# Radio-controlled mist spider: product brief

**Who and why**
- For children who want a creepy creature to drive across the floor and startle people with.
- Low-priced toy for the mass market; cost matters a great deal.

**What it is**
- A toy spider with eight legs, lit eyes, sound and a visible breath of mist, plus a hand-held radio controller.
- The child drives it forward and back, aims it, and sets off mist and music, all by thumb.
- The legs must visibly move as it travels.

**Targets**
- 100,000 sets a year.
- Spider: at most 320 mm wide at any leg position, 270 mm long and 115 mm high, to suit the carton.
- Controller: at most 120 x 95 x 35 mm, for a child's hands.
- Both together, with cells: at most 700 g.
- At least 0.35 m/s on a hard floor; it must also run on a short-pile rug.
- At least 5 ml of mist liquid per fill, refilled at home with the spider standing upright.
- Supply rating of the spider: 4.5 V, 6 W.

**Safety and abuse**
- Survives 110 N pressed on its back and 70 N pulled on a leg or fang.
- Nothing hot within reach. Live parts behind the mist opening stay out of reach of the 5.6 mm finger probe of EN 71-1.
- Cells can be reached only with a tool, and the fastener stays with its cover.
- Spilt or overfilled liquid must not reach cells or electronics.

**Must fit**
- Replaceable AA cells (IEC LR6, 14.5 x 50.5 mm) in spider and controller.

**Our shop**
- We mould plastic toys and assemble them by hand.
- Moulds should open straight; every side-moving tool part must earn its cost.
- No fitting or adjusting on the line.

## Design

## What the floor and the child ask for

I budget 530 g for the pair, 420 g of it spider. A tally of the mouldings comes nearer 600 g, so I size the drive for a 490 g spider, or 4.8 N. The hard cases are 110 N on the back, 70 N on a limb, and a leg held while the motor runs.

## Decisions

**1. Wheels carry it; the legs only wave.** Real walking needs lift as well as swing. Even with a 50 mm stride, 0.35 m/s means seven steps a second on load-bearing legs. Hidden wheels reach the speed with one motion, and the feet hang 4.8 mm clear of the floor.

**2. Two driven wheels and a castor.** One motor with a steering linkage can't turn the toy on the spot. Two motors running against each other can, so one "spin" key aims it. Each wheel also moves the legs on its side, which saves a third motor.

**3. The cells set the wheelbase.** 4.5 V means three AA cells. Side by side, their bay is 60 mm long. It lies between the castor's well and the 40 mm wheels, which puts the castor pivot 116 mm ahead of the axle. The castor has 8 mm of trail. It turns on a greased thrust ring only 5 mm across, to keep swivel friction low.

**4. Three spur stages.** A 130-size motor gives 1 mN·m at 9,000 rpm.
- Ratio: 28/8 x 36/10 x 36/10 = 45.4.
- Torque at 90% a stage: 1 x 45.4 x 0.73 = 33 mN·m per wheel, which the current limit below cuts to 32. I estimate the need at 8 on a hard floor and 22 on a rug.
- A worm of the same ratio at 40% would give 18, too little for the rug.
- Speed: 200 rpm x π x 0.040 m = 0.42 m/s.
- Current: the main board limits each motor to at most 0.4 A. Without that, two stalled motors would take the toy to about 2 A, or 9 W, where 6 W allows 6 / 4.5 = 1.33 A. A wheel gives 8 mN·m at 0.15 A and would give 70 at 0.8 A, so at the limit it stalls at 8 + 62 x 0.25 / 0.65 = 32 mN·m, still above the rug's 22.

The gears are module 0.5, acetal and PA6 in turn. The 10-tooth pinions are shifted by +0.35 for thicker teeth. The motor lies 32 mm above the axle, inside the tall abdomen.

**5. A 3 mm axle.** A press on the back can put 55 N on each wheel, 10.7 mm outside its bearing. That is 55 x 10.7 / 2.65 = 222 MPa. A 2 mm axle would see 750 MPa. The two gearboxes prop each other at their covers, so the wheel loads don't roll them inward.

**6. One slider for four legs.** An eccentric of 1.5 mm throw on the wheel hub pushes an acetal slider. Each leg has two upright pins 14 mm apart, one a pivot and one driven, so it swings about 6° each way, 3.3 times a second. Legs 1 and 3 pivot on the outer pin, 2 and 4 on the inner, so neighbours swing in opposition from one push. A leg held near its root can stall the motor: 32 mN·m / 1.5 mm = 21 N at the fork in mid-stroke and more toward its ends; the slider's strength has to be worked out.

The legs are a tough, flexible TPU, about 100 MPa stiff. The hard pull is sideways: 15 N across the foot of a held toy may stress a stiff leg to 30–44 MPa, so 70 N would give at least 70 / 15 x 30 = 140 MPa, and dry PA6 yields at about 80. TPU bends until the pull runs along the leg. I estimate that the stub, with a second moment of 140 mm⁴, then curves to a radius of √(100 x 140 / (2 x 70)) = 10 mm. That stretches its outside by 3.9 / 10 = 39%, and such TPU takes over 300%.

Tub sockets and a retainer plate capture their 5.5 mm pivot pins. A 70 N straight pull gives 70 / 33 = 2 MPa of direct tension in the cored stub, before any bending. Each fang has a tapered T key wedged in the tub's rim, closed over by the head.

**7. Cold mist from a piezo mesh.** A heated wick makes thicker smoke, but it is hot and needs special fluid. A 16 mm mesh disc makes mist from tap water at 1 W. It sits between two O-rings squeezed from 1.5 to 1.2 mm. A sprung felt wick brings water up from the tank behind it. The 4.8 mm orifice in front stops the finger probe.

**8. Water has its own way out.** The filler is on top of the waist, so the toy is filled standing. Its neck is part of the shell, which keeps spills outside, and the hose falls 24.5 mm to the tank. An overflow ends in a drain that opens into the castor's well, so the excess falls to the floor outside the rooms for cells and boards. Its 1 mm mouth holds 4 x 0.072 / 0.001 = 288 Pa, or 29 mm of water; a full tank gives about 17 mm upturned, but 8.8 + 19.6 = 28 mm on its left side, too near to rely on.

**9. The skin is the show.** Tub and shells are 1.8 mm ABS. Separate trim gives colour breaks without painting. Screws enter from below, out of sight.

**10. Leads that can't be swapped by kind.** One 58 x 39 mm board sits in the abdomen. Cells, motors, eyes, disc and speaker each have their own connector type. Leads from the head run along the centre line between the gearboxes, and fences keep the cells' leads off the sliders.

**11. A five-key handset.** A round key spins; four arc keys round it give forward, back, music and mist. One silicone mat returns all five and closes their contacts. Two AA cells feed it.

## Making 100,000 a year

- **ABS, injection moulded:** tub, shells, face, trim, retainer, doors, mist housings, handset and keys. The clear lenses are PC. Tub and abdomen shell need no slides; the head shell has three, for the face window, cheek scoops and peg holes. The filler cup's nipple and the castor fork's pin hole need one each.
- **TPU, injection moulded:** legs.
- **PA6 and acetal, injection moulded:** fangs, sliders, gears, gear housings, wheels and castor. Slots in the gear-case ears avoid side slides.
- **Tyres:** moulded TPE, stretched over a bead on the rim.
- **Mat and filler plug:** pressed silicone.
- **Axles, castor pin and roller pin:** steel wire, cut to length and knurled to grip; the castor pin is also headed.
- **Contacts, springs and wick:** stamped phosphor bronze, coiled wire and die-cut felt.
- **Bought:** motors, pinions, gear pins, disc, O-rings, hose, speaker, switch, connectors and screws. One size, 2.3 x 8, serves 36 places.

## Assembly and service

1. Fit insert, castor, switch, speaker and contacts to the tub; add sliders and fangs.
2. Build each gearbox on its cover, add motor and wheel, lower its eccentric into the slider's fork and screw it down.
3. Stand the legs in their sockets and screw on the retainer.
4. Weld the tank's lid, complete the mist unit, lower it in and screw it down.
5. Fit the main board and plug in the leads.
6. Trim and close the head, then the abdomen.
7. Fit plug, cells and door.
8. Build the handset on its back half; pair and test.

The owner reaches the cells and filler. The spider's boards, drive and legs are reached by removing six shell screws. The welded tank is replaced whole. No part has to be filed or adjusted to fit, if the moulds hold the gear pins' 0.02 mm press; that has to be tested.

## Check against the brief

- **Spider size:** met; 287 mm wide at full leg swing, 240 long, 102 high, within 320 x 270 x 115.
- **Controller size:** met; 105 x 82 x 30.4 mm over the centre key, within 120 x 95 x 35.
- **Mass, 700 g:** to be weighed; budget 530 g, tally about 600 g.
- **Speed:** 0.42 m/s calculated; to be tested.
- **Rug:** to be tested. I estimate that the tyres slip at 27 mN·m against a need of 22, and feet that droop in their play will brush the pile. The legs' TPU pins also drag more in their sockets and slots than hard ones would, which the 22 doesn't count; it has to be added.
- **Liquid, 5 ml:** about 6 ml estimated below the overflow; to be tested, as is how well the mist shows.
- **4.5 V, 6 W:** met on a hard floor, not yet shown at a stall. Driving, the toy takes about 0.78 A x 4.5 V = 3.5 W, of which all but the motors take 0.78 - 2 x 0.15 = 0.48 A. With both motors stalled at their limit it draws 0.48 + 2 x 0.4 = 1.28 A, or 5.8 W. That is only 4% inside, on estimated currents, so the limit's tolerance has to be worked out. The limit costs stall torque, so the stalled draw and starting on a rug have to be tested with it. A fuse is there for a lasting overload.
- **110 N on the back:** to be tested. The top of the back lies behind the axle, so the toy also tips onto its tail.
- **70 N on leg or fang:** missed by the fang. Across its tip, 70 N bends its neck at the tub's rim, 6.9 mm high and about 2.7 thick, to 70 x 36 / (6.9 x 2.7² / 6) = 300 MPa, so the neck must be made taller and much thicker. Legs are to be tested. One pulled sideways bends until the pull runs along it, at an estimated stretch of 39% where TPU takes over 300%; pulls in every direction, the hold of the legs' pins and their droop over a rug have to be tested.
- **Heat and finger probe:** met at the mist opening; cold mist and a 4.8 mm orifice. How warm the shell gets over a stalled motor is to be tested.
- **Cell access:** met; each door has a captive M2 screw. The bays take 14.5 x 50.5 mm cells: 14.8 mm across for each, and 4.3 mm left for its spring.
- **Spills and overfilling:** open. The overflow must move toward the tank's middle. Its mouth also holds back an overfill until that stands 29 mm higher, in the filler's neck, so its flow has to be worked out, then tested.
- **Legs move, thumb control:** met; the legs only swing level, and steering is by spinning.
- **Cost:** not costed, so open. Many trim pieces, 40 screws and the slides have to earn their place against a target price, which the buyer has yet to give.

design.py (build123d, millimetres) builds the pieces and their assembly, and ends with product, the parts list, where each made piece names the folder of its shop programs. Its other words: bodies: what moves as one, the first standing still; joins: how the copies of a body hold; joints: a tree, each at 0 in the pose drawn; stops: copies that meet at the end of a range; loops: pins that close a linkage; couples: gears, screws, belts and cables; rolls: how it runs on the floor; cables: drawn only; order: each copy with the way it comes from, and how far; show: about six seconds of the product at work; along: threaded on before the wire is fixed; beside: lies by the product; tube: a soft hose that may be pinched shut; bends: pressed aside as the other moves; yearly: how many are made in a year; spec: the ratings, loads, sizes and flows of such a product; drives: what moves each axis. Part 1 of 4:

FILE: design.py
"""Radio-controlled mist spider with its handset. The nose points to -y, the spider's left side is +x."""

import math
from functools import cache
from itertools import combinations

from build123d import *


# An outline is a list of corners; points in an inner list lie on a curve between two corners.
# A facet is (azimuth, elevation, a point on it); its elevation is its draft.

# ---- Mouldings in general
WALL = 1.8
THIN = 1.5
DRAFT = 1.0
GLUE = 0.05
PEG_D = 2.4
SCREW_D, PILOT_D, CLEAR_D, BOSS_D, PILOT_DEPTH = 2.3, 1.84, 2.6, 4.8, 8.5  # tapping screws for plastics
SEAM_Z = 35.0
RIDE = 4.0  # wheels and castor lift the body's frame, in which all heights count, so far off the floor

# ---- Head
HEAD_Y, HEAD_Z, HEAD_R = -55.0, 31.5, 50.5
HEAD_BACK_Y, SHUT_OFF = -19.0, 3.5  # open to the waist; the edges of openings lean so far
CHEEK_LEAN, CHEEK_AT = 26.5, (44.2, -52, 57)  # the flat that carries the cheek plate
# The corners of the left half; those without an x lie on that flat
HEAD_CORNERS = {
    "lip": (0, -98.6, 60.5), "beak": (0, -93.8, 67), "prow": (0, -88.8, 70.6), "forehead": (0, -72, 80), "crown": (0, -58, 82), "poll": (0, -29, 79), "nape": (0, -20, 68),
    "lip2": (3, -98.2, 60.5), "beak2": (4.4, -93.4, 66.4), "prow2": (4.4, -88.4, 70.5), "brow1": (13.6, -77.5, 76), "brow2": (26, -63.7, 77.7), "brow3": (24.5, -32, 76.8), "nape2": (19, -21.5, 66.5),
    "socket1": (16, -85.5, 67), "socket2": (26.5, -70, 72.3), "socket3": (32, -71.5, 66), "socket4": (31, -84, 58), "socket5": (35.5, -87.5, 52), "socket6": (34, -91.5, 46.5), "socket7": (24, -99, 39),
    "temple": (36, -63.5, 69), "bone1": (39.8, -67, 62), "bone3": (40, -82.8, 54), "bone4": (36.4, -79.4, 58.6), "jaw1": (38.6, -87.3, 44.7), "jaw2": (29.4, -96.8, 37), "cheek": (48, -68.5, 45), "flank": (34.5, -25.5, 54),
    "bone2": (None, -70, 56.8), "plate1": (None, -60.5, 68.3), "plate2": (None, -37.5, 67.4), "plate3": (None, -42, 51.5), "plate4": (None, -53.5, 44.6),
}
HEAD_RIM = [(51.4, -90), (51.4, -56), (51.4, -37), (51, -15), (50.8, 3), (50.8, 22), (50.8, 40), (50.8, 64), (50.8, 90)]  # radius and azimuth of rim0 to rim8
# Each panel's corners, and how fully it follows the head's roundness
HEAD_PANELS = {
    "lip beak beak2 lip2": 0.5, "beak prow prow2 beak2": 0.5, "prow forehead brow1 prow2": 0.7, "forehead crown brow2 brow1": 0.5, "crown poll brow3 brow2": 0.5, "poll nape nape2 brow3": 0,
    "prow2 brow1 socket1 beak2": 0.3, "brow1 brow2 socket2 socket1": 0, "brow2 temple socket3 socket2": 0, "temple bone1 bone4 socket3": 0, "temple plate1 bone2 bone1": 0, "brow2 plate1 temple": 0,
    "brow2 brow3 plate2 plate1": 0.3, "plate1 plate2 plate3 plate4 bone2": 0, "bone1 bone2 bone3 bone4": 0, "bone4 bone3 socket5 socket4": 0, "bone3 jaw1 socket6 socket5": 0, "jaw1 jaw2 socket7 socket6": 0.7,
    "bone2 cheek jaw1 bone3": 0.8, "jaw1 cheek rim3 rim2": 0.7, "jaw2 jaw1 rim2 rim1": 0.7, "bone2 plate4 cheek": 0, "cheek plate4 rim4 rim3": 0.7, "plate4 plate3 rim5 rim4": 0.7,
    "brow3 nape2 flank plate2": 0, "plate2 flank plate3": 0, "plate3 flank rim6 rim5": 0.7, "flank nape2 rim7 rim6": 0.7, "nape2 nape rim8 rim7": 0.7,
    "socket3 bone4 socket4": 0, "socket1 socket2 socket3 socket4": 0, "lip2 beak2 socket1 socket4": 0, "lip2 socket4 socket5 socket6": 0, "lip lip2 socket6 socket7": 0, "lip socket7 rim0": 0, "socket7 jaw2 rim1 rim0": 0.7,
}
LEAF = [(-86, 37), [(-80, 41.8)], (-72.5, 45.8), (-62, 44.4), [(-68.5, 40.4), (-77, 37.8)]]
LEAF_RIB = [(-82.5, 38.6), [(-74, 42.2)], (-64.5, 43.4), [(-74, 40.2)]]
CHEEK_GROOVES, CHEEK_GROOVE_X = (-41.5, -39.2), (29, 36)
DIMPLE_AT, DIMPLE_TILT, DIMPLE_D, DIMPLE_DEPTH, DIMPLE_DISC_D, DIMPLE_PIP_D = (12, -67.5, 79.8), (14, 7), 14.6, 2.2, 8.0, 3.4
DIMPLE_RIB = [(2.2, -53.3), (3.2, -53.3), (7.8, -58), (12.2, -63.6), (11, -64.6), (6.6, -59), (2.2, -54.8)]
HEAD_SCREW_AT, HEAD_BOSS_Z = (40.4, -73.2), 36.2

# ---- Face, eyes and nozzle; radii count from the head's centre
SEAT_R, FACE_BACK_Y, FACE_PLAY = 46.3, -66.5, 0.1  # the face's back, and its play in the head's window
SEAT_BACK = [(FACE_BACK_Y, 90), (FACE_BACK_Y, 66.5), (-74, 59), (-74, 20), (0, 20), (0, 90)]
SILL = [(0, 34), (28.8, 34), (28.8, 39.2), (13, 39.2), (11, 47), (0, 47)]  # ties the jaws together behind the face
BROW_RIB = (7.0, 8.4, -88, -81, 63.5)  # from x, to x, from y, to y, foot
CREASE_R, POD_FOOT_R, POD_R, BEZEL_R, LENS_R, NOSE_R, FACE_WALL = 47.9, 50.2, 53.2, 53.5, 54.1, 52.2, 1.5
BEAK = [(0, 62.3), (2, 62.3), (3.8, 66.9)]
FACE = [*BEAK, (9.5, 66.9), (13.4, 70), (23.5, 75), (30.8, 72.6), (35.2, 68), (34.2, 64.5), (33.4, 60.6), (36.3, 58), (39, 53), (37.4, 45.8), (28, 37.8), (25.6, 37.4), (25.6, 35.2), (0, 35.2)]
PODS = [[(14.8, 58.8), (21, 58.7), (33.8, 60.8), (35.8, 68), (23.4, 76), (12.8, 70.6), (12.4, 64.4)], [(13.2, 38.4), (28.2, 37.2), (38.2, 45.4), (39.8, 53.2), (32.6, 59), (21.4, 56.4), (13.4, 49.8)]]
EYES = [((21.7, 65), 6.3, 3.9, 20), ((23.9, 47.2), 8.3, 4.6, 28)]  # centre, half length, half height, slant
GEMS = [[(24.4, -75.8, 76), (24.6, -82.2, 72.2), (28.4, -80.6, 71.8), (30.4, -75.2, 72.8), (32, -82, 67.4), (34.2, -77, 67.6), (30.6, -66.8, 72.4), (35, -66.8, 68)],
        [(29.8, -90, 59.6), (29.2, -95.2, 56.4), (34.2, -92.6, 55.8), (35.8, -87.4, 58.2), (35.4, -93, 50.8), (38.6, -88, 52.6), (36, -81, 58), (38.8, -81.5, 53.4)]]
NOSE = [(0, 35.2), (11.6, 35.2), (11.6, 48), (10.6, 65.6), (3, 62), (0, 62)]
NOSE_PANELS = [[(5, 48.5), (11.2, 46.3), (10.3, 64.6), (5, 61.6)], [(5.8, 40.5), (11.2, 38), (11.2, 45.3), (5.5, 47.4)]]
NOSE_BRIDGE, BRIDGE_R = [(0, 61), (10, 63), (13.6, 66), (13.6, 72), (0, 72)], 50.4
GEM_RELIEF = (-0.2, 3.5, -1)  # blunts the fin between the hollows of the lower pod and its stud
POD_LIP, POD_LIP_R = [(11, 35.2), (25.6, 35.2), (25.6, 36.8), (11, 36.8)], 51.4
NOSE_PEAK = [(0, 37), (5, 37), [(4.6, 45)], (1.2, 53.5), (0, 53.5)]
STUD_Z, STUD_D = 43.0, 6.4
NOZZLE_Z, NOZZLE_Y, NOZZLE_D, NOZZLE_BORE, SNOUT_D, SNOUT_Y = 28.5, -115.0, 20.4, 15.4, 25.0, -111.0
CHIN = [(0, 11.5), (7, 11.5), (10.5, 15), (12, 27), (0, 27)]
LENS_WEB = [(15, 41.5), (22, 40.6), (29, 44.4), (32.8, 50.5), (29.3, 66), (26.5, 69.6), (20, 69.2), (14.6, 64.6)]
LENS_BACK_Y = -77.5
FACE_PEG_AT = (6.8, 43.5)
EYE_BOARD_AT, EYE_BOARD_Y, EYE_BOARD, EYE_LED_PITCH = (21, 55), -76.0, (12, 24), 14.0
EYE_WIRE_AT = (1.8, -10.2)

# ---- Trim on the head
CREST_BLADE = [(0, -87), (3.5, -87), (8.4, -76.5), [(4.3, -69)], (5.2, -60), (2, -55.6), (2, -52), (0, -52)]
BLADE_ARC, BLADE_FALL = (-50, 30, 56.6), 0.22  # centre y and z, radius
CREST_BLOCK = [(0, -53), (3.2, -53), (8.2, -58), (10.8, -61), (12.4, -59.6), (9.4, -55), (9, -29), (5, -24.5), (0, -24.5)]
CREST_ARC = (-46, 30, 57.6)
CREST_SECTION = [(0, 0), (5.6, -0.3), (8, -2), (9.6, -4.8), (14, -7)]  # half width, and fall from the arc
CREST_BACK = (90, 42, (0, -29.5, 85))
CREST_GROOVE_AT, CREST_GROOVE_L = (6.6, -44), 10.0
CREST_SPIKES = [(-50.5, 21.2), (-41.5, 22.4)]  # y, and x of the tip
SPIKE = [(0, 3.2, 84.7), (0.35, 2.9, 84), (0.65, 2.1, 82.5), (0.88, 1.1, 80.7), (1, 0.45, 79.4)]  # share of the length, half width, top
SPIKE_ROOT_X, SPIKE_FOOT_Z = 7.0, 78.0
CREST_PEGS = (-74, -62)
CHEEK_PLATE = [(-67, 57.5), (-53, 45.5), (-43.5, 52), (-39.5, 60), (-39, 66.5), (-59.5, 67.3)]
CHEEK_BOSS = [(-62.5, 58), (-53, 49.5), (-45.5, 54), (-42.5, 60), (-43, 64), (-58, 64)]
CHEEK_VEE = [(-62, 57.3), (-53, 49.3), (-45.3, 53.8), (-43.3, 58.5), (-45.2, 58.8), (-47, 55), (-52.7, 51.8), (-60.4, 58.6)]
CHEEK_TONGUE = [(-55, 66), (-42, 66), (-44.5, 74.5), (-50, 75), (-52, 74)]
CHEEK_PEGS = [(-57, 59), (-47, 59)]

# ---- Waist and abdomen
WAIST_HALF, SADDLE_Z = 38.3, 71.5
WAIST = [(0, 8, (WAIST_HALF, 0, SEAM_Z)), (-90, 49, (0, -18.6, 55.7)), (-90, 62, (0, -5.7, 66.7)), (-90, 80, (0, 3, 71.2)), (-90, 2, (0, -40, SEAM_Z)), (90, 2, (0, 32, SEAM_Z))]
SADDLE = [(0, 90, (0, 0, SADDLE_Z)), (0, 12, (21.5, 0, SADDLE_Z)), (0, 55, (18, 0, SADDLE_Z)), (-90, 2, (0, -40, SEAM_Z)), (90, 2, (0, 24, SEAM_Z))]
HUMP = [(0, 1.5, (24, 0, SEAM_Z)), (-90, 2, (0, -2, SEAM_Z)), (90, 38, (0, 88, 85)), (90, 4, (0, 103.5, SEAM_Z)), (0, 90, (0, 0, 100))]
HUMP_TOP = (58, 90.6)
HUMP_PROFILE = [(8, 10), (9.6, 66), [(19.6, 82.6)], (27, 88.4), [HUMP_TOP], (110, 75), (110, 10)]
RIDGE = [(0, 1.5, (34.5, 0, SEAM_Z)), (180, 1.5, (14, 0, SEAM_Z)), (180, 30, (22.5, 0, 95)), (-147, 26, (22.8, 16, 78.7)), (-84, 42, (27, 15, 77.5)), (-90, 2, (0, 2, SEAM_Z)), (90, 36, (0, 87, 89)), (90, 4, (0, 105, SEAM_Z))]
RIDGE_ARC, RIDGE_X, RIDGE_FALL = (55, 18, 77.5), 27.0, 0.3
POD = [(180, 1.5, (20, 0, SEAM_Z)), (-82, 1.5, (38, 15.5, SEAM_Z)), (-42, 1.5, (48, 17, SEAM_Z)), (0, 1.5, (55.3, 0, SEAM_Z)), (48, 2, (55.3, 81, SEAM_Z)), (90, 4, (0, 103, SEAM_Z)),
       (-84, 36, (38, 16.3, 63)), (-36, 27, (47.5, 18.2, 63)), (0, 61, (40, 0, 83.5)), (0, 90, (0, 0, 85)), (75, 44, (54, 69, 74))]
TURRET_Z = 91.0
TURRET = [(180, 1.5, (24, 0, SEAM_Z)), (-90, 12, (0, 45, 83)), (0, 90, (0, 0, TURRET_Z)), (0, 3, (50.3, 0, 76)), (0, 30, (46.6, 0, TURRET_Z)), (-40, 14, (49, 46, 83)), (90, 42, (0, 69, TURRET_Z)), (90, 2, (0, 82, SEAM_Z)), (-90, 1.5, (0, 39, SEAM_Z))]
HUMP_BROW = [(2, 29.6, 93.4), (2, 41, 94), (10, 39, 93.2), (16.4, 26, 89.6), (16.4, 38, 89.8), (6, 54, 90.2), (16.4, 21, 83), (2, 21, 83), (16.4, 38, 80), (6, 54, 80)]
HUMP_KEEL = [(1.2, 27.6, 94.6), (2.4, 42, 95), (2.4, 52, 93.2), (2.4, 58, 90.2), (10.8, 19.2, 83.2), (11, 19, 76), (7, 36, 88), (7.4, 36, 76), (2.6, 58.4, 76)]
KEEL_PANEL, KEEL_INLAY = [(0, 26.4), (-7.8, 20.4), (7.8, 20.4)], [(0, 24.8), (-4.6, 21.3), (4.6, 21.3)]
HUMP_PAD = [(10.5, 3, 71), (10.5, 12, 73.4), (17.5, 13, 74), (17.5, 3, 71), (9, 3, 70), (9, 16, 70), (19, 16, 70), (19, 3, 70), (9, 16, 73.4), (19, 16, 74)]
HUMP_POCKET, POCKET_Z = [(8.6, 20), (15.4, 20), (15, 26.5), (10, 35.5), (8, 33), (8.6, 27)], 87.8
HUMP_RAIL, RAIL_H = [(16.4, 12), (18.6, 12), (18.6, 40), (16.4, 40)], 1.2
HUMP_STRIP = [(12.4, 44), (14.6, 42), (12.6, 62), (10.4, 62)]
HUMP_LIP = [(0, 75), (8.6, 73), (9, 66), (11, 66), (11, 84), (0, 84)]
VENT_AT, VENT_SIZE, VENT_H = (28, -0.6), (8.4, 9.8), 1.7
FLANK_SLOTS = [(39, 62), (71, 61)]  # y, lower end
FILLER_Y, FILLER_D, PLUG_D, PLUG_T, PLUG_TAB = -5.0, 8.0, 12.5, 1.2, (2.4, 4.0, 0.8)  # the tab's length, width and thickness
BAND = [(15, 28), (20, 15), (23, 16.3), (28.5, 13.5), (31.5, 16), (31.5, 90), (15, 90)]
BAND_T, BAND_PEGS = 1.3, (36, 74)
GUNS, GUN_D, GUN_Y, GUN_L = [(38.6, 86.4), (45.2, 82.8)], 5.6, 39.5, 8.0
GUN_BED, GUN_BED_DEPTH = [(35.4, 35), (47, 36), (49.4, 47), (35.4, 47)], 1.1
GUN_TAB, STRUT_TAB = (40.7, 43.1, 42, 77.8), (49, 52.1, 1.3, 73.6)  # from x, to x, front or half width, foot
WAIST_KEYS, WAIST_KEY = (-10, 4), (4.4, 4.0)  # y of each; width and height
FILLER_RING = (15.5, 19.0)
LOUVRES, LOUVRE_X = (71, 73.5, 76), (37, 45)
CAP_AT, CAP_D = (39.4, 60), 13.0
STRUT_Y, STRUT_T = 60.0, 4.4
STRUT = [(45.6, 90), (46.4, 93), (48.5, 92.6), (54, 85), (54, 81.5), (53, 81), (55.6, 80.5), (55.9, 74), (48, 74), (48, 84)]
WAIST_BLOCK = [(-22.5, 35.3), (8, 35.3), (8, 46), (5.5, 49), (-18, 53), (-22.5, 51.5)]
WAIST_BLOCK_X, WAIST_SPIKES = 40.3, (-3, 3.5)
WAIST_RELIEF = (25, -11, (39.3, 7.3, 36))  # a facet on the block's corner behind the last leg clears its swing
ABDOMEN_SCREWS = [(30, -13, 46.0), (36.5, 85.5, 50.0)]  # x, y, foot of the boss

# ---- Legs and fangs, in their own plane: outward, up
LEGS = [(58.5, -68, -21.5), (58.2, -43.5, -9), (51.5, -22, 8.5), (47, 4.5, 16.5)]  # root x, y, and sweep toward the rear
ROOT_Z, ROOT_D = 25.5, 14.4
FEMUR = [(-6, 27), (6.6, 24), [(9, 32), (13, 39.5)], (20, 46), (20, 58), [(8, 50), (-1, 41)]]
FEMUR_PLATES = [[(-6.4, 32), (4.5, 34.5), (6.6, 40), (-0.5, 45.6), (-5, 39.5)], [(0.8, 44), (6.2, 39.5), (10, 44.6), (5.6, 50.2)], [(5.5, 49.6), (9.8, 44), (14, 49), (14, 56)]]
SLEEVE, CUFF = [(12.8, 38.6, 57.5), (19.5, 44.4, 61.6)], [(18.4, 43.8, 63), (28.4, 42.8, 68)]  # each end: outward, bottom, top
KNEE_AT, KNEE_SIZE, KNEE_HALF = (35.5, 53), (9.6, 11.3), 6.2
BLADE = [(40, 56), (48, 60.5), [(60, 51.5), (70, 40), (77, 28)], (81.5, 16), (62, 29), (45, 40)]
BLADE_FRAME = [(41.3, 65), (47.5, 62.6), (48.8, 59.5), (49.5, 41.7), [(66, 30.3)], (80.4, 18.4), (83, 15.5), [(84.8, 8)], (84.8, 3), [(82.6, 0.8)], (80.2, 2), [(75.5, 10), (67.5, 20.7), (56, 30)], (42, 36.6), (39.5, 44)]
BLADE_SCOOP = [(58, 46.5), (58.5, 42), (75, 27.5)]
LEG_PINS, LEG_PIN_D, LEG_PIN_FEET, LEG_PIN_TOP = (-21.0, -35.0), 5.5, (20.0, 23.3), 41.8  # outer and inner
STUB_SEATS, STUB_TOP, STUB_NECK, STUB_T = (26.5, 29.5), 37.0, SEAM_Z - 0.4, 6.8  # its underside at each pin, its top at the pins and under the rim
STUB = [(-38.8, STUB_SEATS[1]), (-30, STUB_SEATS[1]), (-27.5, STUB_SEATS[0]), (-3, STUB_SEATS[0]), (-3, STUB_NECK), (-16.6, STUB_NECK), (-17.6, STUB_TOP), (-38.8, STUB_TOP)]
STUB_POCKETS = [[(-37.6, 31.5), (-36, 31.5), (-36, 35), (-37.6, 35)], [(-34, 31.5), (-29, 31.5), (-26.6, 28.6), (-22, 28.6), (-22, 35), (-34, 35)], [(-20, 28.6), (-7.2, 28.9), (-5.4, 32), (-18, 32.6), (-20, 34.6)]]
FANG_AT, FANG_SWEEP = (20.3, -100.4), -71.0
FANG_ROOT = [(0.1, 16), (7, 14.6), (19.5, 16.8), (19.5, 33), (14.6, 34.2), [(11, 29.6)], (6, 27), (0.1, 26.5)]
# The control points of the blade's curves, root to point: on its back, on its belly, and half its thickness
FANG_BLADE = [((17.4, 36), (15.6, 16.6), 2.6), ((26, 34), (23, 15.5), 3.3), ((37.4, 16), (29, 9), 3.2), ((36, 4.1), (34.6, 3.3), 0.8)]
FANG_PANEL = [(20.4, 23.6), (33.2, 9.6), [(31.2, 17), (27, 25.2)], (20.4, 32)]
FANG_GUSSET = [(4.4, 14.2), (18, 16), (18, 18.6), (12.5, 24.3)]

# ---- Tub
TUB_R, FLOOR_Z = 49.8, 17.0
TUB = [(37.6, -22.3), (37.6, 16.2), (47.6, 17.7), (54.6, 25.6), (54.6, 80.6), (34.5, 98.7), (30, 102.4), (0, 102.4)]
STEP_Y, STEP_R, BELLY_Z = -68.0, 33.5, 6.6
SKID_AT, SKID_Z, SKID_W, RAMP = (21.5, -80.5), 1.5, 3.6, 30.0  # skids and sump rise at the ramp's angle toward both ends
FANG_TONGUE, FANG_KEY, FANG_KEY_Z, FANG_TAPER, FANG_GRIP = 4.1, (-4.3, -2.4, 6.2), (19.6, 34.9), 0.6, 0.02  # the key's back, front and width
FANG_RELIEF = 0.8  # a groove behind the key clears its gate
FLOOR_TOP = FLOOR_Z + WALL
TUBE_D, TUBE_BORE, SPIGOT, TUBE_FLOOR = 8.2, 5.4, 1.2, 1.6  # screw tubes that carry the shells
SOCKET_D, SOCKET_BORE, SOCKET_TAPER = 8.8, 5.7, 0.55  # leg pivots; the pins' lower ends taper with them

# ---- Cell bays for AA cells (IEC LR6, 14.5 x 50.5), in their own frame: mouth at z = 0
CELL_D, CELL_L, CELL_PITCH, CELL_Z = 14.3, 50.3, 14.8, 7.4
BAY_DEPTH, BAY_WALL, DOOR_T = 14.8, 1.6, 1.6
PLATE_T, PLATE_W, PLATE_Z, PIP_D, PIP_H, TAG_W, TAG_Z = 0.5, 11.0, (0.1, 14.7), 2.4, 1.0, 2.6, 18.8
ARM_W, ARM_SLIT, ARM_ROOT, HOOK_H, HOOK_Z = 0.7, 0.8, 1.3, 0.6, 12.8  # each edge of a plate is a spring arm whose hook latches in a window
TAG_HOLE = ((0, TAG_Z - 1.3), 1.1)
CELL_SPRING_D, CELL_SPRING_WIRE, CELL_SPRING_L, CELL_SPRING_FREE = 5.2, 0.45, 4.5, 7.5
PLATE_Y = (PIP_H + CELL_L + CELL_SPRING_L) / 2  # the plates' faces
BAY_END = PLATE_Y + PLATE_T + BAY_WALL
DOOR_SCREW_Y, DOOR_BOSS_D, TAB_HALF, TAB_L = BAY_END + 3.0, 6.6, 5.0, 3.6
DOOR_SCREW_D, DOOR_SCREW_L, INSERT_D, INSERT_L, KEEPER_D, KEEPER_T = 2.0, 6.0, 3.0, 4.0, 4.0, 0.5
BAY_Y = -21.3
BAY_ROOF = BELLY_Z + BAY_DEPTH + BAY_WALL

# ---- Drive, in a gearbox's frame: x along the spider, y up from the axle, z outward from GEARBOX_X
AXLE_Y, WHEEL_D, TRACK, TYRE_W, RIM_D, GEARBOX_X = 42.0, 40.0, 76.0, 8.0, 35.0, 8.0
AXLE_Z = WHEEL_D / 2 - RIDE
TYRE_Z = tuple((TRACK + s * TYRE_W) / 2 - GEARBOX_X for s in (-1, 1))
MODULE, BACKLASH = 0.5, 0.1
TOOTH_FORMS = {8: (0, 1.0, 1.25), 28: (0, 1.0, 1.25), 10: (0.35, 1.2, 1.05), 36: (-0.35, 0.8, 1.6)}  # by teeth: shift, addendum and dedendum in modules
PINION_TEETH, FIRST_TEETH, SECOND_TEETH, OUTPUT_TEETH = 8, (28, 10), (36, 10), 36
SECOND_Y = MODULE * (SECOND_TEETH[1] + OUTPUT_TEETH) / 2
FIRST_Y = SECOND_Y + MODULE * (FIRST_TEETH[1] + SECOND_TEETH[0]) / 2
MOTOR_Y = FIRST_Y + MODULE * (PINION_TEETH + FIRST_TEETH[0]) / 2
SHAFT_D, SHAFT_RUN, SHAFT_SLIP, SHAFT_TIGHT, PIN_CHAMFER, GEAR_PIN_Z, GEAR_PIN_L, HUB_D = 2.0, 2.15, 2.05, 1.98, 0.2, 0.5, 14.0, 4.4
AXLE_D, AXLE_RUN, AXLE_TIGHT, AXLE_HUB_D = 3.0, 3.2, 2.97, 5.8  # the knurls rise to 3.17, and so still pass the bearing
COVER_Z, COVER_BAR_Z, CASE_Z, CUP_Z, BEARING_Z, PROP_Z = (2.5, 4.0), 1.5, (14.0, 15.5), 29.5, 19.3, 0.05 - GEARBOX_X
HUB_Z, INNER_GEAR_Z, OUTER_GEAR_Z, AXLE_SPAN = (5.1, 12.6), (5.4, 8.4), (9.1, 12.1), (2.4, 29.6)
GEAR_DISH = (3.0, 6.8, 1.2)  # inner and outer radius, depth
GEAR_ROOM = [(-9.9, 0), [(0, -9.9)], (9.9, 0), (9.9, 13), (7.9, 25), (3.4, 34.3), [(0, 35.6)], (-3.4, 34.3), (-7.9, 25), (-9.9, 13)]
CASE_WALL, CASE_SCREW_AT, EAR_AT, EAR_Y = 1.3, (11.2, 22), (16.2, 12.4), (4.0, 6.0)
MOTOR_D, MOTOR_FLATS, MOTOR_L, MOTOR_BELL_D, MOTOR_BOSS_D = 20.0, 15.0, 25.0, 10.0, 6.0  # size 130
ECCENTRIC, ECCENTRIC_D, ECCENTRIC_Z, BEARING_D = 1.5, 9.0, (19.6, 25.0), 6.4
SUMP_HALF, SUMP_LENGTH, SUMP_FLAT, SUMP_Z = 45.0, 45.0, 24.0, 2.0

# ---- Leg linkage
SLIDER_Z, RETAINER_Z, STROKE_STOP, SLOT_PLAY = (23.6, 26.1), (37.3, 38.9), 2.0, 0.2
FORK_X, FORK_END, FORK_FOOT = (28.4, 32.0), 9.5, SUMP_Z + THIN + 0.2
SLIDER = [(19.4, -58.5), (21.5, -60.6), (30.4, -60.6), (32.4, -58.5), (32.4, -48), (35, -45.6), (41.5, -45.6), (43.6, -43.5), (43.6, -40), (40.5, -34.8), (32, -33.2), (28, -31.2), (25.3, -27), (25.3, -8.5), (27.5, -6.5), (33, -6.5), (33, 4),
          (FORK_X[1] - 0.5, 10), (FORK_X[0] + 0.5, 18), (17.5, 3.6), (9.5, 3.6), (6.6, 0.5), (6.6, -11.5), (11.2, -16.5), (11.2, -30.5), (16, -36), (16.5, -44), (19.4, -47)]
SLIDER_RAILS = [(17, 23, -46), (12, 23, -16)]  # from x, to x, y
RETAINER = [(0, -26), (8, -26), (11, -33), (19, -42.5), (31.5, -51), (33.8, -62), (37, -65.4), (42, -65), (44.6, -61), (45.8, -52), (44.5, -48.4), (36, -46), (31.6, -42), (31.6, -35), (35.5, -27), (34.3, -22), (31, -19.5), (30, -6.8), (22, -6.4), (17, -1), (10.5, 6.2), (5.5, 6.2), (3, 2), (0, 2)]
RETAINER_SCREWS = [(42.5, -52), (8.2, -21)]

# ---- Castor
CASTOR_Y, TRAIL, ROLLER_D, ROLLER_W, WELL_D, WELL_Z = -74.0, 8.0, 14.0, 6.6, 30.0, 14.0
ROLLER_Z = ROLLER_D / 2 - RIDE
FORK_HALF, FORK_TOP, FORK_HUB_Z, THRUST_D, ROLLER_PIN_KNURL = 5.2, 12.7, 8.6, 5.0, (3.6, 5.0)
SWIVEL_TOP, CASTOR_PIN_HEAD = 28.0, (5.6, 1.2)
CASTOR_PIN_SPAN, CASTOR_PIN_KNURL = (FORK_HUB_Z, SWIVEL_TOP + 0.15), (FORK_HUB_Z + 0.4, WELL_Z - 0.6)

# ---- Mist unit; the heights of tank and atomiser count forward from y = 0
DISC_D, DISC_T, DISC_AT = 16.0, 0.6, 94.2
RING_BORE, RING_CORD, RING_SQUEEZED = 13.0, 1.5, 1.2  # an O-ring on each face of the disc, squeezed by 20%
CUP_BORE, CLAMP_T, CLAMP_SCREW_X = 16.4, 2.4, 11.3
CUP_FLOOR, CUP_RIM = (DISC_AT + s * (DISC_T / 2 + RING_SQUEEZED) for s in (-1, 1))
CUP_BACK = CUP_FLOOR - WALL
ORIFICE_D, SPOUT_D, SPOUT_END = 4.8, 12.4, 107.2  # the orifice stops the 5.6 finger probe of EN 71-1; the spout ends outside the tub
HOSE_D, HOSE_BORE, NIPPLE_D, NIPPLE_BARB, NIPPLE_BORE, NIPPLE_L = 6.0, 4.0, 4.5, 0.2, 2.6, 6.0
TANK = [(0, 15.8), (17, 15.8), (21, 21.5), (21, 32), (8, 38.6), (0, 38.6)]
TANK_CORNER = 2.8
TANK_BACK, TANK_WALL, INLET_Z, TANK_EAR_AT, TANK_EAR_Z = 78.0, 1.4, 34.0, (24.2, -86), 24.0
DIRECTOR_H = 0.3  # the tank is drawn standing on the energy director that its weld melts down
TANK_RIM = CUP_BACK - DIRECTOR_H
OVERFLOW_AT, OVERFLOW_D, OVERFLOW_BORE, OVERFLOW_L = (8.8, 34.5), 3.2, 1.0, 5.5  # the tank's vent; what water passes it falls into the tub's drain
DRAIN_AT, DRAIN_D, DRAIN_BORE, DRAIN_TOP, DRAIN_PLAY = (OVERFLOW_AT[0], -73.6), 7.8, 5.2, 38.5, 0.4  # a tube that opens into the castor's well
WICK_T, WICK_L, WICK_CORNER, WICK_TAIL = 5.0, 9.5, 0.5, (4.0, 10.8)  # the tail's width, and its depth under the disc's centre
WICK = [(0, WICK_T / 2), (-WICK_L, WICK_T / 2), (-WICK_L, -WICK_TAIL[1]), (WICK_TAIL[0] - WICK_L, -WICK_TAIL[1]), (WICK_TAIL[0] - WICK_L, -WICK_T / 2), (0, -WICK_T / 2)]
WICK_SPRING_D, WICK_SPRING_WIRE, WICK_SPRING_FREE = 4.8, 0.3, 8.0
NECK_D, NECK_Z, NECK_RING_BORE = 10.3, (63.5, 68.9), 10.0  # the shell's filler neck, sealed in its cup by an O-ring
FILLER_CUP_D, FILLER_CUP_Z, FILLER_OUTLET_Z, GLAND_Z, FILLER_EAR_AT = 15.4, (55.8, 68.4), 58.5, 65.6, (8, 3)
FILLER_EAR_Z = FILLER_OUTLET_Z - THIN

# ---- Electrics
BOARD_T = 1.2
BOARD_AT, BOARD_SIZE, BOARD_HOLES = (0, 80.6, 30.0), (58, 39), (24.5, 15)
JST = {"XH": (2.5, 4.9, 5.75, 7.0), "PH": (2.0, 3.9, 4.5, 6.0), "ZH": (1.5, 3.0, 3.5, 4.5)}  # pitch, length beyond the end poles, width, height
CONNECTORS = {"Cell": ("XH", 2), "Motor": ("PH", 2), "Eye": ("ZH", 2), "Disc": ("PH", 3), "Speaker": ("ZH", 3)}  # series and poles: each kind of lead has its own
SOCKETS = {"cells": ("Cell", -16, -14), "left motor": ("Motor", 16, -14), "right motor": ("Motor", -8, -14), "speaker": ("Speaker", -24, -4), "disc": ("Disc", 23.5, -4), "left eyes": ("Eye", 8, -14), "right eyes": ("Eye", 0, -14)}
SPEAKER_AT, SPEAKER_D, SPEAKER_H = (0, 82), 27.0, 4.6
SWITCH_AT, SWITCH_HOLES, SWITCH_TRAVEL = (-44.5, 74, 23.0), 15.0, 3.0

# ---- Handset, in its own frame: origin under the centre key, y toward its head
HANDSET_AT, HANDSET_TURN = (3, -232), 23.0
HANDSET = [(0, 29.3), (24.5, 29.3), (41, 5), (40, -5), (31.2, -30), (30, -34.5), (27.3, -35.5), (26.5, -39.5), (31.3, -45), (23, -72), (16.5, -75.5), (14, -72), (0, -72)]
HANDSET_SEAM, HANDSET_FACE, HANDSET_TOP = 14.0, 25.4, 27.8
# The facets by which the sides slope away from the face and, from the back: first those of the head, then those of the grips
HANDSET_ENDS = [(90, 0, (0, 40, 0)), (-90, 0, (0, -85, 0))]
HANDSET_SLOPES = [[(-19.4, 54, (32.4, -6, HANDSET_FACE))], [(-21, 70, (23.4, -37.5, HANDSET_FACE)), (-18, 44, (25.6, -47, 24)), (41, 25, (26.5, -39.5, 18))]]
HANDSET_FLANKS = [[(-19.4, -38, (40, -5, 11.5)), (34, -34, (41, 5, 11)), (90, -28, (0, 29.3, 10.5)), (-90, -20, (0, -68, 10))], [(-17, -25, (31.3, -45, 11.5)), (41, -18, (26.5, -39.5, 10)), (-90, -24, (0, -75.5, 12.5))]]
HANDSET_SHIELD = [(0, 28), (23.6, 28), (38.6, 5.6), (32.5, 4.6), (31, -6), [(24, -24), (13, -38)], (0, -41.8)]
HANDSET_TERRACE = [(0, 27.4), (23, 27.4), (37, 6.4), (27.5, 0), [(23.5, -12), (14, -25.5)], (0, -30.5)]
HANDSET_RAIL = [(35, 3.4), (39, 3.4), (38.2, -4.8), (29.6, -29.6), (28.6, -33), (24.5, -33.4), (22, -30), (26.5, -26)]
RAIL_GROOVE = [(35.6, -4), (36.7, -4.4), (28.4, -28.6), (27.8, -31.4), (25.2, -31.7), (24.6, -30.6), (26.8, -30.2), (27.3, -28.2)]
HANDSET_PANEL = [(0, -44), [(12, -41)], (20.6, -33.6), (24, -37.5), (11.5, -70), (0, -70)]
GRIP_NOTCHES, GRIP_SLANT = [(26.8, -50), (24.3, -58), (21.8, -66)], -17
KEY_D, KEY_RING, KEY_GAP, KEY_CORNER, KEY_TRAVEL, KEY_PLAY = 18.0, (12.3, 20.6), 3.2, 1.5, 0.8, 0.25
KEY_AT = sum(KEY_RING) / 2
LAMP_AT, LAMP_PANEL = (0, 25), [(0, 22.4), (6, 22.4), (8.6, 28), (0, 28)]
HANDSET_BAY_AT = (0, -27, 3.6)
HANDSET_BOARD_Z, HANDSET_BOARD_SCREWS, HANDSET_WIRE_AT = 20.5, [(23, -16), (21, 20)], (18.5, -21)
HANDSET_BOARD = [(0, 27), (22.5, 27), (26, 21), (26, 15), (24, 13), (24, 1), (27, -2), (27, -19), (21, -24), (0, -24)]
HANDSET_SCREWS = [(31, 6.5), (23, -47)]
MAT_D, MAT_T, DOME_H, MAT_PEG_D, MAT_PEGS = 46.0, 1.0, 3.2, 2.0, [(13.5, 13.5), (-13.5, -13.5)]
PILL_D, PILL_T = 3.0, 0.5
AIR_WAY_W, AIR_WAY_DEPTH = 1.5, 0.3  # grooves under the mat let its domes breathe
MAT_Z = HANDSET_BOARD_Z + BOARD_T
KEY_Z = MAT_Z + DOME_H


# ---------------------------------------------------------------- sketch and solid helpers
FRONT, SIDE = Plane.XZ, Plane.YZ


def tan(angle):
    return math.tan(math.radians(angle))


def polar(r, angle, centre=(0, 0)):
    return centre[0] + r * math.cos(math.radians(angle)), centre[1] + r * math.sin(math.radians(angle))


def flip(outline):
    """The mirror image of an outline about x = 0."""
    return [flip(p) if isinstance(p, list) else (-p[0], p[1]) for p in reversed(outline)]


def whole(half):
    """A symmetric outline from its half, which starts and ends on x = 0."""
    full = half + flip(half)[1:-1]
    level = lambda k: not isinstance(full[k], list) and full[k][0] == 0 and not isinstance(full[k - 1], list) and full[k - 1][1] == full[k][1]
    return [p for k, p in enumerate(full) if not level(k)]


def rounded(corners, r):
    """An outline of straight sides with its corners rounded."""
    points, outline = [Vector(*p) for p in corners], []
    for k, p in enumerate(points):
        a, b = ((q - p).normalized() for q in (points[k - 1], points[(k + 1) % len(points)]))
        half = math.radians(a.get_angle(b)) / 2
        start, middle, end = (p + a * (r / math.tan(half)), p + (a + b).normalized() * (r / math.sin(half) - r), p + b * (r / math.tan(half)))
        outline += [(start.X, start.Y), [(middle.X, middle.Y)], (end.X, end.Y)]
    return outline


def contour(outline, z=0.0, inset=0.0):
    """The closed wire of an outline at height z, moved inward by inset."""
    marked = [(Vector(*q), isinstance(p, list)) for p in outline for q in (p if isinstance(p, list) else [p])]
    count = len(marked)
    chords = [marked[(k + 1) % count][0] - p for k, (p, _) in enumerate(marked)]
    hand = math.copysign(1, sum(p.cross(chord).Z for (p, _), chord in zip(marked, chords)))
    tangent = lambda k: (chords[k - 1] / chords[k - 1].length ** 2 + chords[k] / chords[k].length ** 2).normalized()
    moved = []
    for k, (p, curved) in enumerate(marked):
        sides = []
        for chord, j in ((chords[k - 1].normalized(), k - 1), (chords[k].normalized(), (k + 1) % count)):
            heading = tangent(k) if curved else chord * (2 * tangent(j).dot(chord)) - tangent(j) if marked[j][1] else chord
            sides.append(Vector(0, 0, hand).cross(heading))
        m, n = sides
        moved.append(p + (m + n) * (inset / (1 + m.dot(n))) + Vector(0, 0, z))
    edges, run = [], [moved[0]]
    for p, (_, curved) in zip(moved[1:] + moved[:1], marked[1:] + marked[:1]):
        run.append(p)
        if not curved:
            edges.append(Edge.make_line(*run) if len(run) == 2 else Edge.make_three_point_arc(*run) if len(run) == 3 else Edge.make_spline(run))
            run = [p]
    return Wire(edges)


def pad(outline, levels, at=Plane.XY):
    """An outline lofted through levels (height, inset): draft, chamfers and steps."""
    return Solid.make_loft([at * contour(outline, z, inset) for z, inset in levels], ruled=True)


def prism(outline, z0, z1, draft=DRAFT, at=Plane.XY, inset=0.0):
    """An outline drawn from z0 to z1, narrowing on its way by the draft."""
    if not draft:
        return Solid.extrude(Face(at * contour(outline, z0, inset)), at.z_dir * (z1 - z0))
    return pad(outline, [(z0, inset), (z1, inset + abs(z1 - z0) * tan(draft))], at)


def oblong(x0, x1, y0, y1):
    return [(x0, y0), (x1, y0), (x1, y1), (x0, y1)]


def slot(centre, length, width, angle=0):
    """A round-ended slot whose end centres lie length apart."""
    a, b = (polar(length / 2, angle + turn, centre) for turn in (180, 0))
    return [polar(width / 2, angle - 90, b), [polar(width / 2, angle, b)], polar(width / 2, angle + 90, b), polar(width / 2, angle + 90, a), [polar(width / 2, angle + 180, a)], polar(width / 2, angle - 90, a)]


def block(x0, x1, y0, y1, z0, z1, draft=DRAFT, at=Plane.XY):
    return prism(oblong(x0, x1, y0, y1), z0, z1, draft, at)


def turned(profile, centre=(0, 0), at=Plane.XY):
    """A profile (radius, height) revolved about the normal of at, through centre."""
    solid = Solid.revolve(Face(Plane.XZ * contour(profile)), 360, Axis.Z)
    return at.location * Pos(*centre) * solid


def post(centre, d, z0, z1, draft=0.7, at=Plane.XY):
    """A round boss or core pin, d across at z0."""
    return turned([(0, z0), (d / 2, z0), (d / 2 - abs(z1 - z0) * tan(draft), z1), (0, z1)], centre, at)


def pilot(centre, z, way, depth=PILOT_DEPTH, at=Plane.XY):
    """The core hole of a tapping screw, from z up or down."""
    return post(centre, PILOT_D, z, z + way * depth, 0.55, at)


def bore(centre, d, z0, z1, at=Plane.XY, lead=0.3):
    """A parallel seat from z0 to z1, with a lead-in at z0."""
    return turned([(0, z0), (d / 2 + lead, z0), (d / 2, z0 + math.copysign(lead, z1 - z0)), (d / 2, z1), (0, z1)], centre, at)


def oval(centre, a, b, slant, levels, at=Plane.XY):
    """An ellipse lofted through levels (height, inset)."""
    return Solid.make_loft([at * (Pos(*centre, z) * Rot(0, 0, slant) * Wire([Edge.make_ellipse(a - inset, b - inset)])) for z, inset in levels], ruled=True)


def bounded(planes):
    """The convex solid behind planes (outward normal, distance from the origin)."""
    faces = []
    for n, d in planes:
        flat = Plane(n * d, z_dir=n)
        corners = [flat.origin + flat.x_dir * u + flat.y_dir * v for u, v in oblong(-400, 400, -400, 400)]
        for m, e in planes:
            if m is not n:
                cut = []
                for p, q in zip(corners, corners[1:] + corners[:1]):
                    s, t = m.dot(p) - e, m.dot(q) - e
                    cut += [p] * (s <= 1e-9) + ([p + (q - p) * (s / (s - t))] if min(s, t) < -1e-9 and max(s, t) > 1e-9 else [])
                corners = cut
        corners = [p for p, q in zip(corners, corners[1:] + corners[:1]) if (p - q).length > 1e-6]
        if len(corners) > 2:
            faces.append(Face(Wire.make_polygon(corners)))
    return closed(faces)


def faceted(facets, grow=0.0, twin=False, foot=20.0):
    """The convex body inside its facets, standing on z = foot; twin adds their mirror images."""
    facets = facets + [(180 - az, el, (-p[0], *p[1:])) for az, el, p in facets if twin and abs(az) != 90 and el != 90]
    normals = [Vector(*polar(math.cos(math.radians(el)), az), math.sin(math.radians(el))) for az, el, _ in facets]
    return bounded([(n, n.dot(Vector(f[2])) + grow) for n, f in zip(normals, facets)] + [(Vector(0, 0, -1), -foot)])


def hull(corners, grow=0.0):
    """The faceted body stretched over these corners."""
    corners, planes = [Vector(p) for p in corners], []
    for a, b, c in combinations(corners, 3):
        for n in ((b - a).cross(c - a), (c - a).cross(b - a)):
            if n.length > 1e-6 and all(n.dot(p - a) < 1e-6 for p in corners) and all((n.normalized() - m).length > 1e-6 for m, _ in planes):
                planes.append((n.normalized(), n.normalized().dot(a)))
    return bounded([(n, d + grow) for n, d in planes])


def patch(grid):
    """A smooth face over a grid of control points."""
    return Face.make_bezier_surface([[tuple(p) for p in row] for row in grid])


def closed(faces):
    return Solid(Shell(faces)).fix()


def eased(shape, r):
    """A convex body with all its edges rounded but those of its foot."""
    solid, foot = shape.solids()[0], shape.bounding_box().min.Z
    return solid.fillet(r, [edge for edge in solid.edges() if (edge @ 0.5).Z > foot + 0.5]) if r else solid


def other(shape):
    """The same shape on the other side of the spider."""
    return shape.mirror(Plane.YZ)


def pair(*shapes):
    return [s for shape in shapes for s in (shape, other(shape))]


def across(y, z):
    """A plane whose normal is a cross axis at y, z; seams of revolved faces lie underneath."""
    return Plane((0, y, z), x_dir=(0, 0, -1), z_dir=(1, 0, 0))


# ---------------------------------------------------------------- skins, each grown outward by grow
@cache
def dome(r):
    return turned([(0, -r), [(r, 0)], (0, r)], at=across(HEAD_Y, HEAD_Z))


@cache
def skull(grow=0.0):
    """The head's panels, closed by a flat floor through its centre."""
    centre, (u, _, w) = Vector(0, HEAD_Y, HEAD_Z), CHEEK_AT
    corners = {name: Vector(u - (z - w) * tan(CHEEK_LEAN) if x is None else x, y, z) - centre for name, (x, y, z) in HEAD_CORNERS.items()}
    corners.update({f"rim{k}": Vector(*polar(r, azimuth)) for k, (r, azimuth) in enumerate(HEAD_RIM)})
    corners = {name: p * (1 + grow / HEAD_R) for name, p in corners.items()}
    panels = [(names.split(), fullness) for names, fullness in HEAD_PANELS.items()]

    def bow(a, b):
        p, q = corners[a], corners[b]
        fullness = 1 if a[:3] == b[:3] == "rim" else min(f for names, f in panels if a in names and b in names)
        return (p + q) / 2 * (1 + 2 * fullness * ((p.length + q.length) / (p + q).length - 1))

    faces = []
    for names, _ in panels:
        if len(names) == 4:
            (a, b, c, d), (ab, bc, cd, da) = [corners[n] for n in names], [bow(names[k], names[(k + 1) % 4]) for k in range(4)]
            faces.append(patch([[a, ab, b], [da, (ab + bc + cd + da) / 2 - (a + b + c + d) / 4, bc], [d, cd, c]]))
        else:
            faces.append(Face(Wire.make_polygon([corners[n] for n in names])))
    rim = [Edge.make_bezier(corners[f"rim{k}"], bow(f"rim{k}", f"rim{k + 1}"), corners[f"rim{k + 1}"]) for k in range(len(HEAD_RIM) - 1)]
    return closed([*pair(*faces), Face(Wire(pair(*rim)))]).translate(centre)


def face_field(inset=0.0, outline=FACE):
    """The face's outline drawn forward, narrowing on its way."""
    return prism(whole(outline), -FACE_BACK_Y - 4, 115, 0.6, FRONT, inset)


@cache
def face_seat(grow=0.0):
    """What lies behind the face."""
    return dome(SEAT_R + grow).fuse(prism(SEAT_BACK, -60, 60, 0, SIDE, -grow))


@cache
def face_window(grow=0.0):
    """The room in which the face lies, open at the seam."""
    outline = [*FACE[:-2], (FACE[-3][0], SEAM_Z - 5), (0, SEAM_Z - 5)]
    return prism(whole(outline), -FACE_BACK_Y - 4, 115, -0.6, FRONT, -FACE_PLAY - grow) - face_seat(-grow)


def sill():
    """The curved bar behind the face's foot, which carries its pegs."""
    return prism(whole(SILL), 80, 115, DRAFT, FRONT) - dome(SEAT_R - WALL)


DIMPLE = Plane(Pos(*DIMPLE_AT) * Rot(*DIMPLE_TILT, 0))


def dimple(grow=0.0):
    """The dish in the forehead."""
    r = DIMPLE_D / 2 - grow
    return turned([(0, grow - DIMPLE_DEPTH), (DIMPLE_DISC_D / 2 + 1.2, grow - DIMPLE_DEPTH), [(r - 0.8, 0.6 * grow - DIMPLE_DEPTH / 2 - 0.3)], (r + 0.6, 1.5), (0, 1.5)], at=DIMPLE)


@cache
def head_skin(grow=0.0):
    return skull(grow).cut(*pair(dimple(grow)))

def arch(arc, section):
    """A section (half width, fall) swung about a cross axis."""
    y, z, r = arc
    half = [(r + fall, x) for x, fall in section]
    return turned([(0, -half[-1][1]), *((a, -x) for a, x in half[:0:-1]), *half, (0, half[-1][1])], at=across(y, z))


def dimple_ribs(play=0.0):
    """The ribs that rise from the dimples to the top of the crest."""
    return pair(prism(DIMPLE_RIB, 77.5, 90, 0.6, inset=-play - 0.1))


def on_sphere(x, z, r):
    """The point of the face at radius r that lies at x, z seen from the front."""
    return Vector(x, HEAD_Y - math.sqrt(max(r * r - x * x - (z - HEAD_Z) ** 2, 25)), z)


@cache
def pod(k, grow=0.0):
    """An eye's pod: walls that rise out of the creases, and a cushion that rounds over to the eye."""
    centre = Vector(*EYES[k][0])
    top = on_sphere(centre.X, centre.Y, POD_R + grow)
    crown = Plane(top, z_dir=top - Vector(0, HEAD_Y, HEAD_Z))
    outline = [Vector(edge @ 0) for edge in contour(PODS[k], 0, -grow).edges()]

    def rib(p):
        foot, shoulder, rim, back = (centre + (p - centre) * share for share in (1, 0.94, 0.36, 1.05))
        level = Vector(rim.X, top.Y, rim.Y)
        level -= Vector(0, (crown.z_dir.dot(level - top) + 0.3) / crown.z_dir.Y, 0)
        return [Vector(back.X, HEAD_Y, back.Y), on_sphere(foot.X, foot.Y, POD_FOOT_R + grow), on_sphere(shoulder.X, shoulder.Y, POD_R + grow + 0.6), level]

    faces = []
    for p, q in zip(outline, outline[1:] + outline[:1]):
        ribs = [rib(p), [2 * m - (a + b) / 2 for a, m, b in zip(rib(p), rib((p + q) / 2), rib(q))], rib(q)]
        faces += [patch([r[:2] for r in ribs]), patch([r[1:] for r in ribs])]
    return closed(faces + [Face(Wire.make_polygon([rib(p)[end] for p in outline])) for end in (0, -1)])


@cache
def gem(k, grow=0.0):
    """The faceted stud at an eye's outer corner, drawn back into the head with draft."""
    x, z = (sum(p[i] for p in GEMS[k]) / len(GEMS[k]) for i in (0, 2))
    return hull(GEMS[k] + [(x + 1.08 * (u - x), HEAD_Y - 5, z + 1.08 * (w - z)) for u, _, w in GEMS[k]], grow)


@cache
def hump(grow=0.0):
    """The back between the ridges, with a rounded front."""
    return faceted(HUMP, grow, True) & prism(HUMP_PROFILE, -40, 40, 0, SIDE, -grow)


def gable(half, grow=0.0):
    return hull([(s * x, y, z) for x, y, z in half for s in (1, -1)], grow)


@cache
def sculpted_hump(grow=0.0, corner=0.0):
    """The hump with its broad brow, the keel on the brow, and a pocket on each side of the keel."""
    pockets = pair(prism(HUMP_POCKET, POCKET_Z + grow, 100, -15, inset=grow))
    return eased(hump(grow), corner).fuse(gable(HUMP_BROW, grow)).cut(*pockets).fuse(gable(HUMP_KEEL, grow))


def hump_rail(grow=0.0):
    return prism(HUMP_RAIL, 70, 100, inset=-0.3 - grow) & hump(RAIL_H + grow)


@cache
def ridge(grow=0.0):
    y, z, r = RIDGE_ARC
    cone = turned([(0, 5), (r + grow + RIDGE_FALL * (RIDGE_X - 5), 5), (r + grow + RIDGE_FALL * (RIDGE_X - 45), 45), (0, 45)], at=across(y, z))
    return faceted(RIDGE, grow) & cone


@cache
def shoulder(grow=0.0, corner=0.0):
    bed = prism(GUN_BED, 74, 90, -DRAFT, inset=grow) - faceted(POD, grow - GUN_BED_DEPTH)
    return eased(faceted(POD, grow), corner).cut(bed).fuse(eased(faceted(TURRET, grow), corner))


@cache
def abdomen_skin(grow=0.0, corner=0.0):
    waist, saddle = (eased(faceted(facets, grow, True), corner) for facets in (WAIST, SADDLE))
    return waist.fuse(saddle, sculpted_hump(grow, corner), *pair(eased(ridge(grow), corner), shoulder(grow, corner)))


def below(z):
    return block(-200, 200, -200, 200, z, z - 100, 0)


def on_face(outline, r, draft=0.7, inset=0.0):
    """A raised field of the face, out to radius r."""
    return prism(outline, -FACE_BACK_Y, 115, draft, FRONT, inset - 0.2) & dome(r)


def eye(k, grow, r, draft=1.2):
    centre, a, b, slant = EYES[k]
    return oval(centre, a + grow, b + grow, slant, [(70, -20 * tan(draft)), (115, 25 * tan(draft))], FRONT) & dome(r)


# ---------------------------------------------------------------- shells
def side_holes():
    """The holes for the pegs of the face and the cheek plates."""
    d = PEG_D + 2 * GLUE
    return pair(post(FACE_PEG_AT, d, 94, 110, 0, FRONT), *(post(p, d, 38, 50, 0, SIDE) for p in CHEEK_PEGS))


def head_opening():
    """The opening to the waist, cut square to the wall."""
    reach = HEAD_BACK_Y - HEAD_Y
    spread = math.sqrt(HEAD_R**2 - reach**2)
    return turned([(0, -HEAD_Y - reach / 2), (spread / 2, -HEAD_Y - reach / 2), (2 * spread, -HEAD_Y - 2 * reach), (0, -HEAD_Y - 2 * reach)], (0, HEAD_Z), FRONT)


def make_head_shell():
    with BuildPart() as head:
        add(head_skin())
        # Leaf-shaped scoops low on the cheeks, each with a rib, and grooves behind the temples
        add(pair(prism(LEAF, 60, 30, 0, SIDE) - skull(-0.7) - prism(LEAF_RIB, 60, 30, 0, SIDE)), mode=Mode.SUBTRACT)
        add(pair(*(block(*CHEEK_GROOVE_X, y - 0.55, y + 0.55, 66, 80, -DRAFT) - skull(-0.5) for y in CHEEK_GROOVES)), mode=Mode.SUBTRACT)
        # A disc and a pip stand in each dimple, and a rib climbs from the pip to the crest
        r, pip = DIMPLE_DISC_D / 2, DIMPLE_PIP_D / 2
        add(pair(turned([(0, -DIMPLE_DEPTH - 0.5), (r + 0.7, -DIMPLE_DEPTH - 0.5), (r - 0.2, -0.3), [(r / 2, 0.1)], (0.5, 0.2), (0, 0.2)], at=DIMPLE)))
        add(pair(turned([(0, -DIMPLE_DEPTH - 0.3), (pip + 1, -DIMPLE_DEPTH - 0.3), (pip - 0.3, 1.3), (0, 1.3)], (-0.4, r - 1), DIMPLE)))
        add([rib & arch(BLADE_ARC, [(0, 0.4), (3, 0.4), (7, -1), (13, -4.4)]) for rib in dimple_ribs()])
        add(below(SEAM_Z), mode=Mode.SUBTRACT)
        add(head_skin(-WALL), mode=Mode.SUBTRACT)
        add(sill() & head_skin(-WALL / 2))
        # Screw bosses, ribs that back the face under the brow, and holes for the trim's pegs
        x0, x1, y0, y1, foot = BROW_RIB
        add(pair(*(s & head_skin(-WALL / 2) for s in (post(HEAD_SCREW_AT, BOSS_D, HEAD_BOSS_Z - SPIGOT, 70, -0.6), block(x0, x1, y0, y1, foot, 80, -0.6)))))
        add([face_window(), below(SEAM_Z), head_opening()], mode=Mode.SUBTRACT)
        add([*pair(pilot(HEAD_SCREW_AT, HEAD_BOSS_Z - SPIGOT, 1, 11)), *side_holes()], mode=Mode.SUBTRACT)
        add([post((0, y), PEG_D + 2 * GLUE, 74, 90, 0) for y in CREST_PEGS], mode=Mode.SUBTRACT)
    return head.part


def plug_tab(longer=0.0, wider=0.0, y=0.0):
    length = PLUG_TAB[0] + longer
    return slot((0, y + PLUG_D / 2 - 1 + length / 2), length, PLUG_TAB[1] + wider, 90)


def filler_way():
    """The seat of the plug, flush in the saddle, and the neck's bore; the tab's pocket is longer by a fingernail."""
    centre, seat = (0, FILLER_Y), SADDLE_Z - PLUG_T
    return [post(centre, PLUG_D + 0.5, seat, 75, -DRAFT), post(centre, FILLER_D, seat, NECK_Z[0], 0.6), prism(plug_tab(2.0, 0.6, FILLER_Y), SADDLE_Z - PLUG_TAB[2], 75, -DRAFT)]


def waist_key(y, foot, play=0.0):
    """The outline of a waist block's key, narrowing upward."""
    half, top = WAIST_KEY[0] / 2 + play, SEAM_Z + WAIST_KEY[1] + play
    low = half + (top - foot) * tan(2 * SHUT_OFF)
    return [(y - low, foot), (y + low, foot), (y + half, top), (y - half, top)]


def waist_notches():
    return pair(*(prism(waist_key(y, SEAM_Z - 1, GLUE), WAIST_HALF - 4, WAIST_HALF + 2, 0, SIDE) for y in WAIST_KEYS))


def tab_holes():
    """The holes at the turrets' feet for the tabs of the guns and the struts."""
    (a, b, front, _), (c, d, half, _) = GUN_TAB, STRUT_TAB
    holes = [block(a - GLUE, b + GLUE, front - GLUE, 47, 77.4, 85, -0.6), block(c, d + GLUE, STRUT_Y - half - GLUE, STRUT_Y + half + GLUE, 73.2, 79, -0.6)]
    return pair(*(hole - faceted(TURRET) for hole in holes))
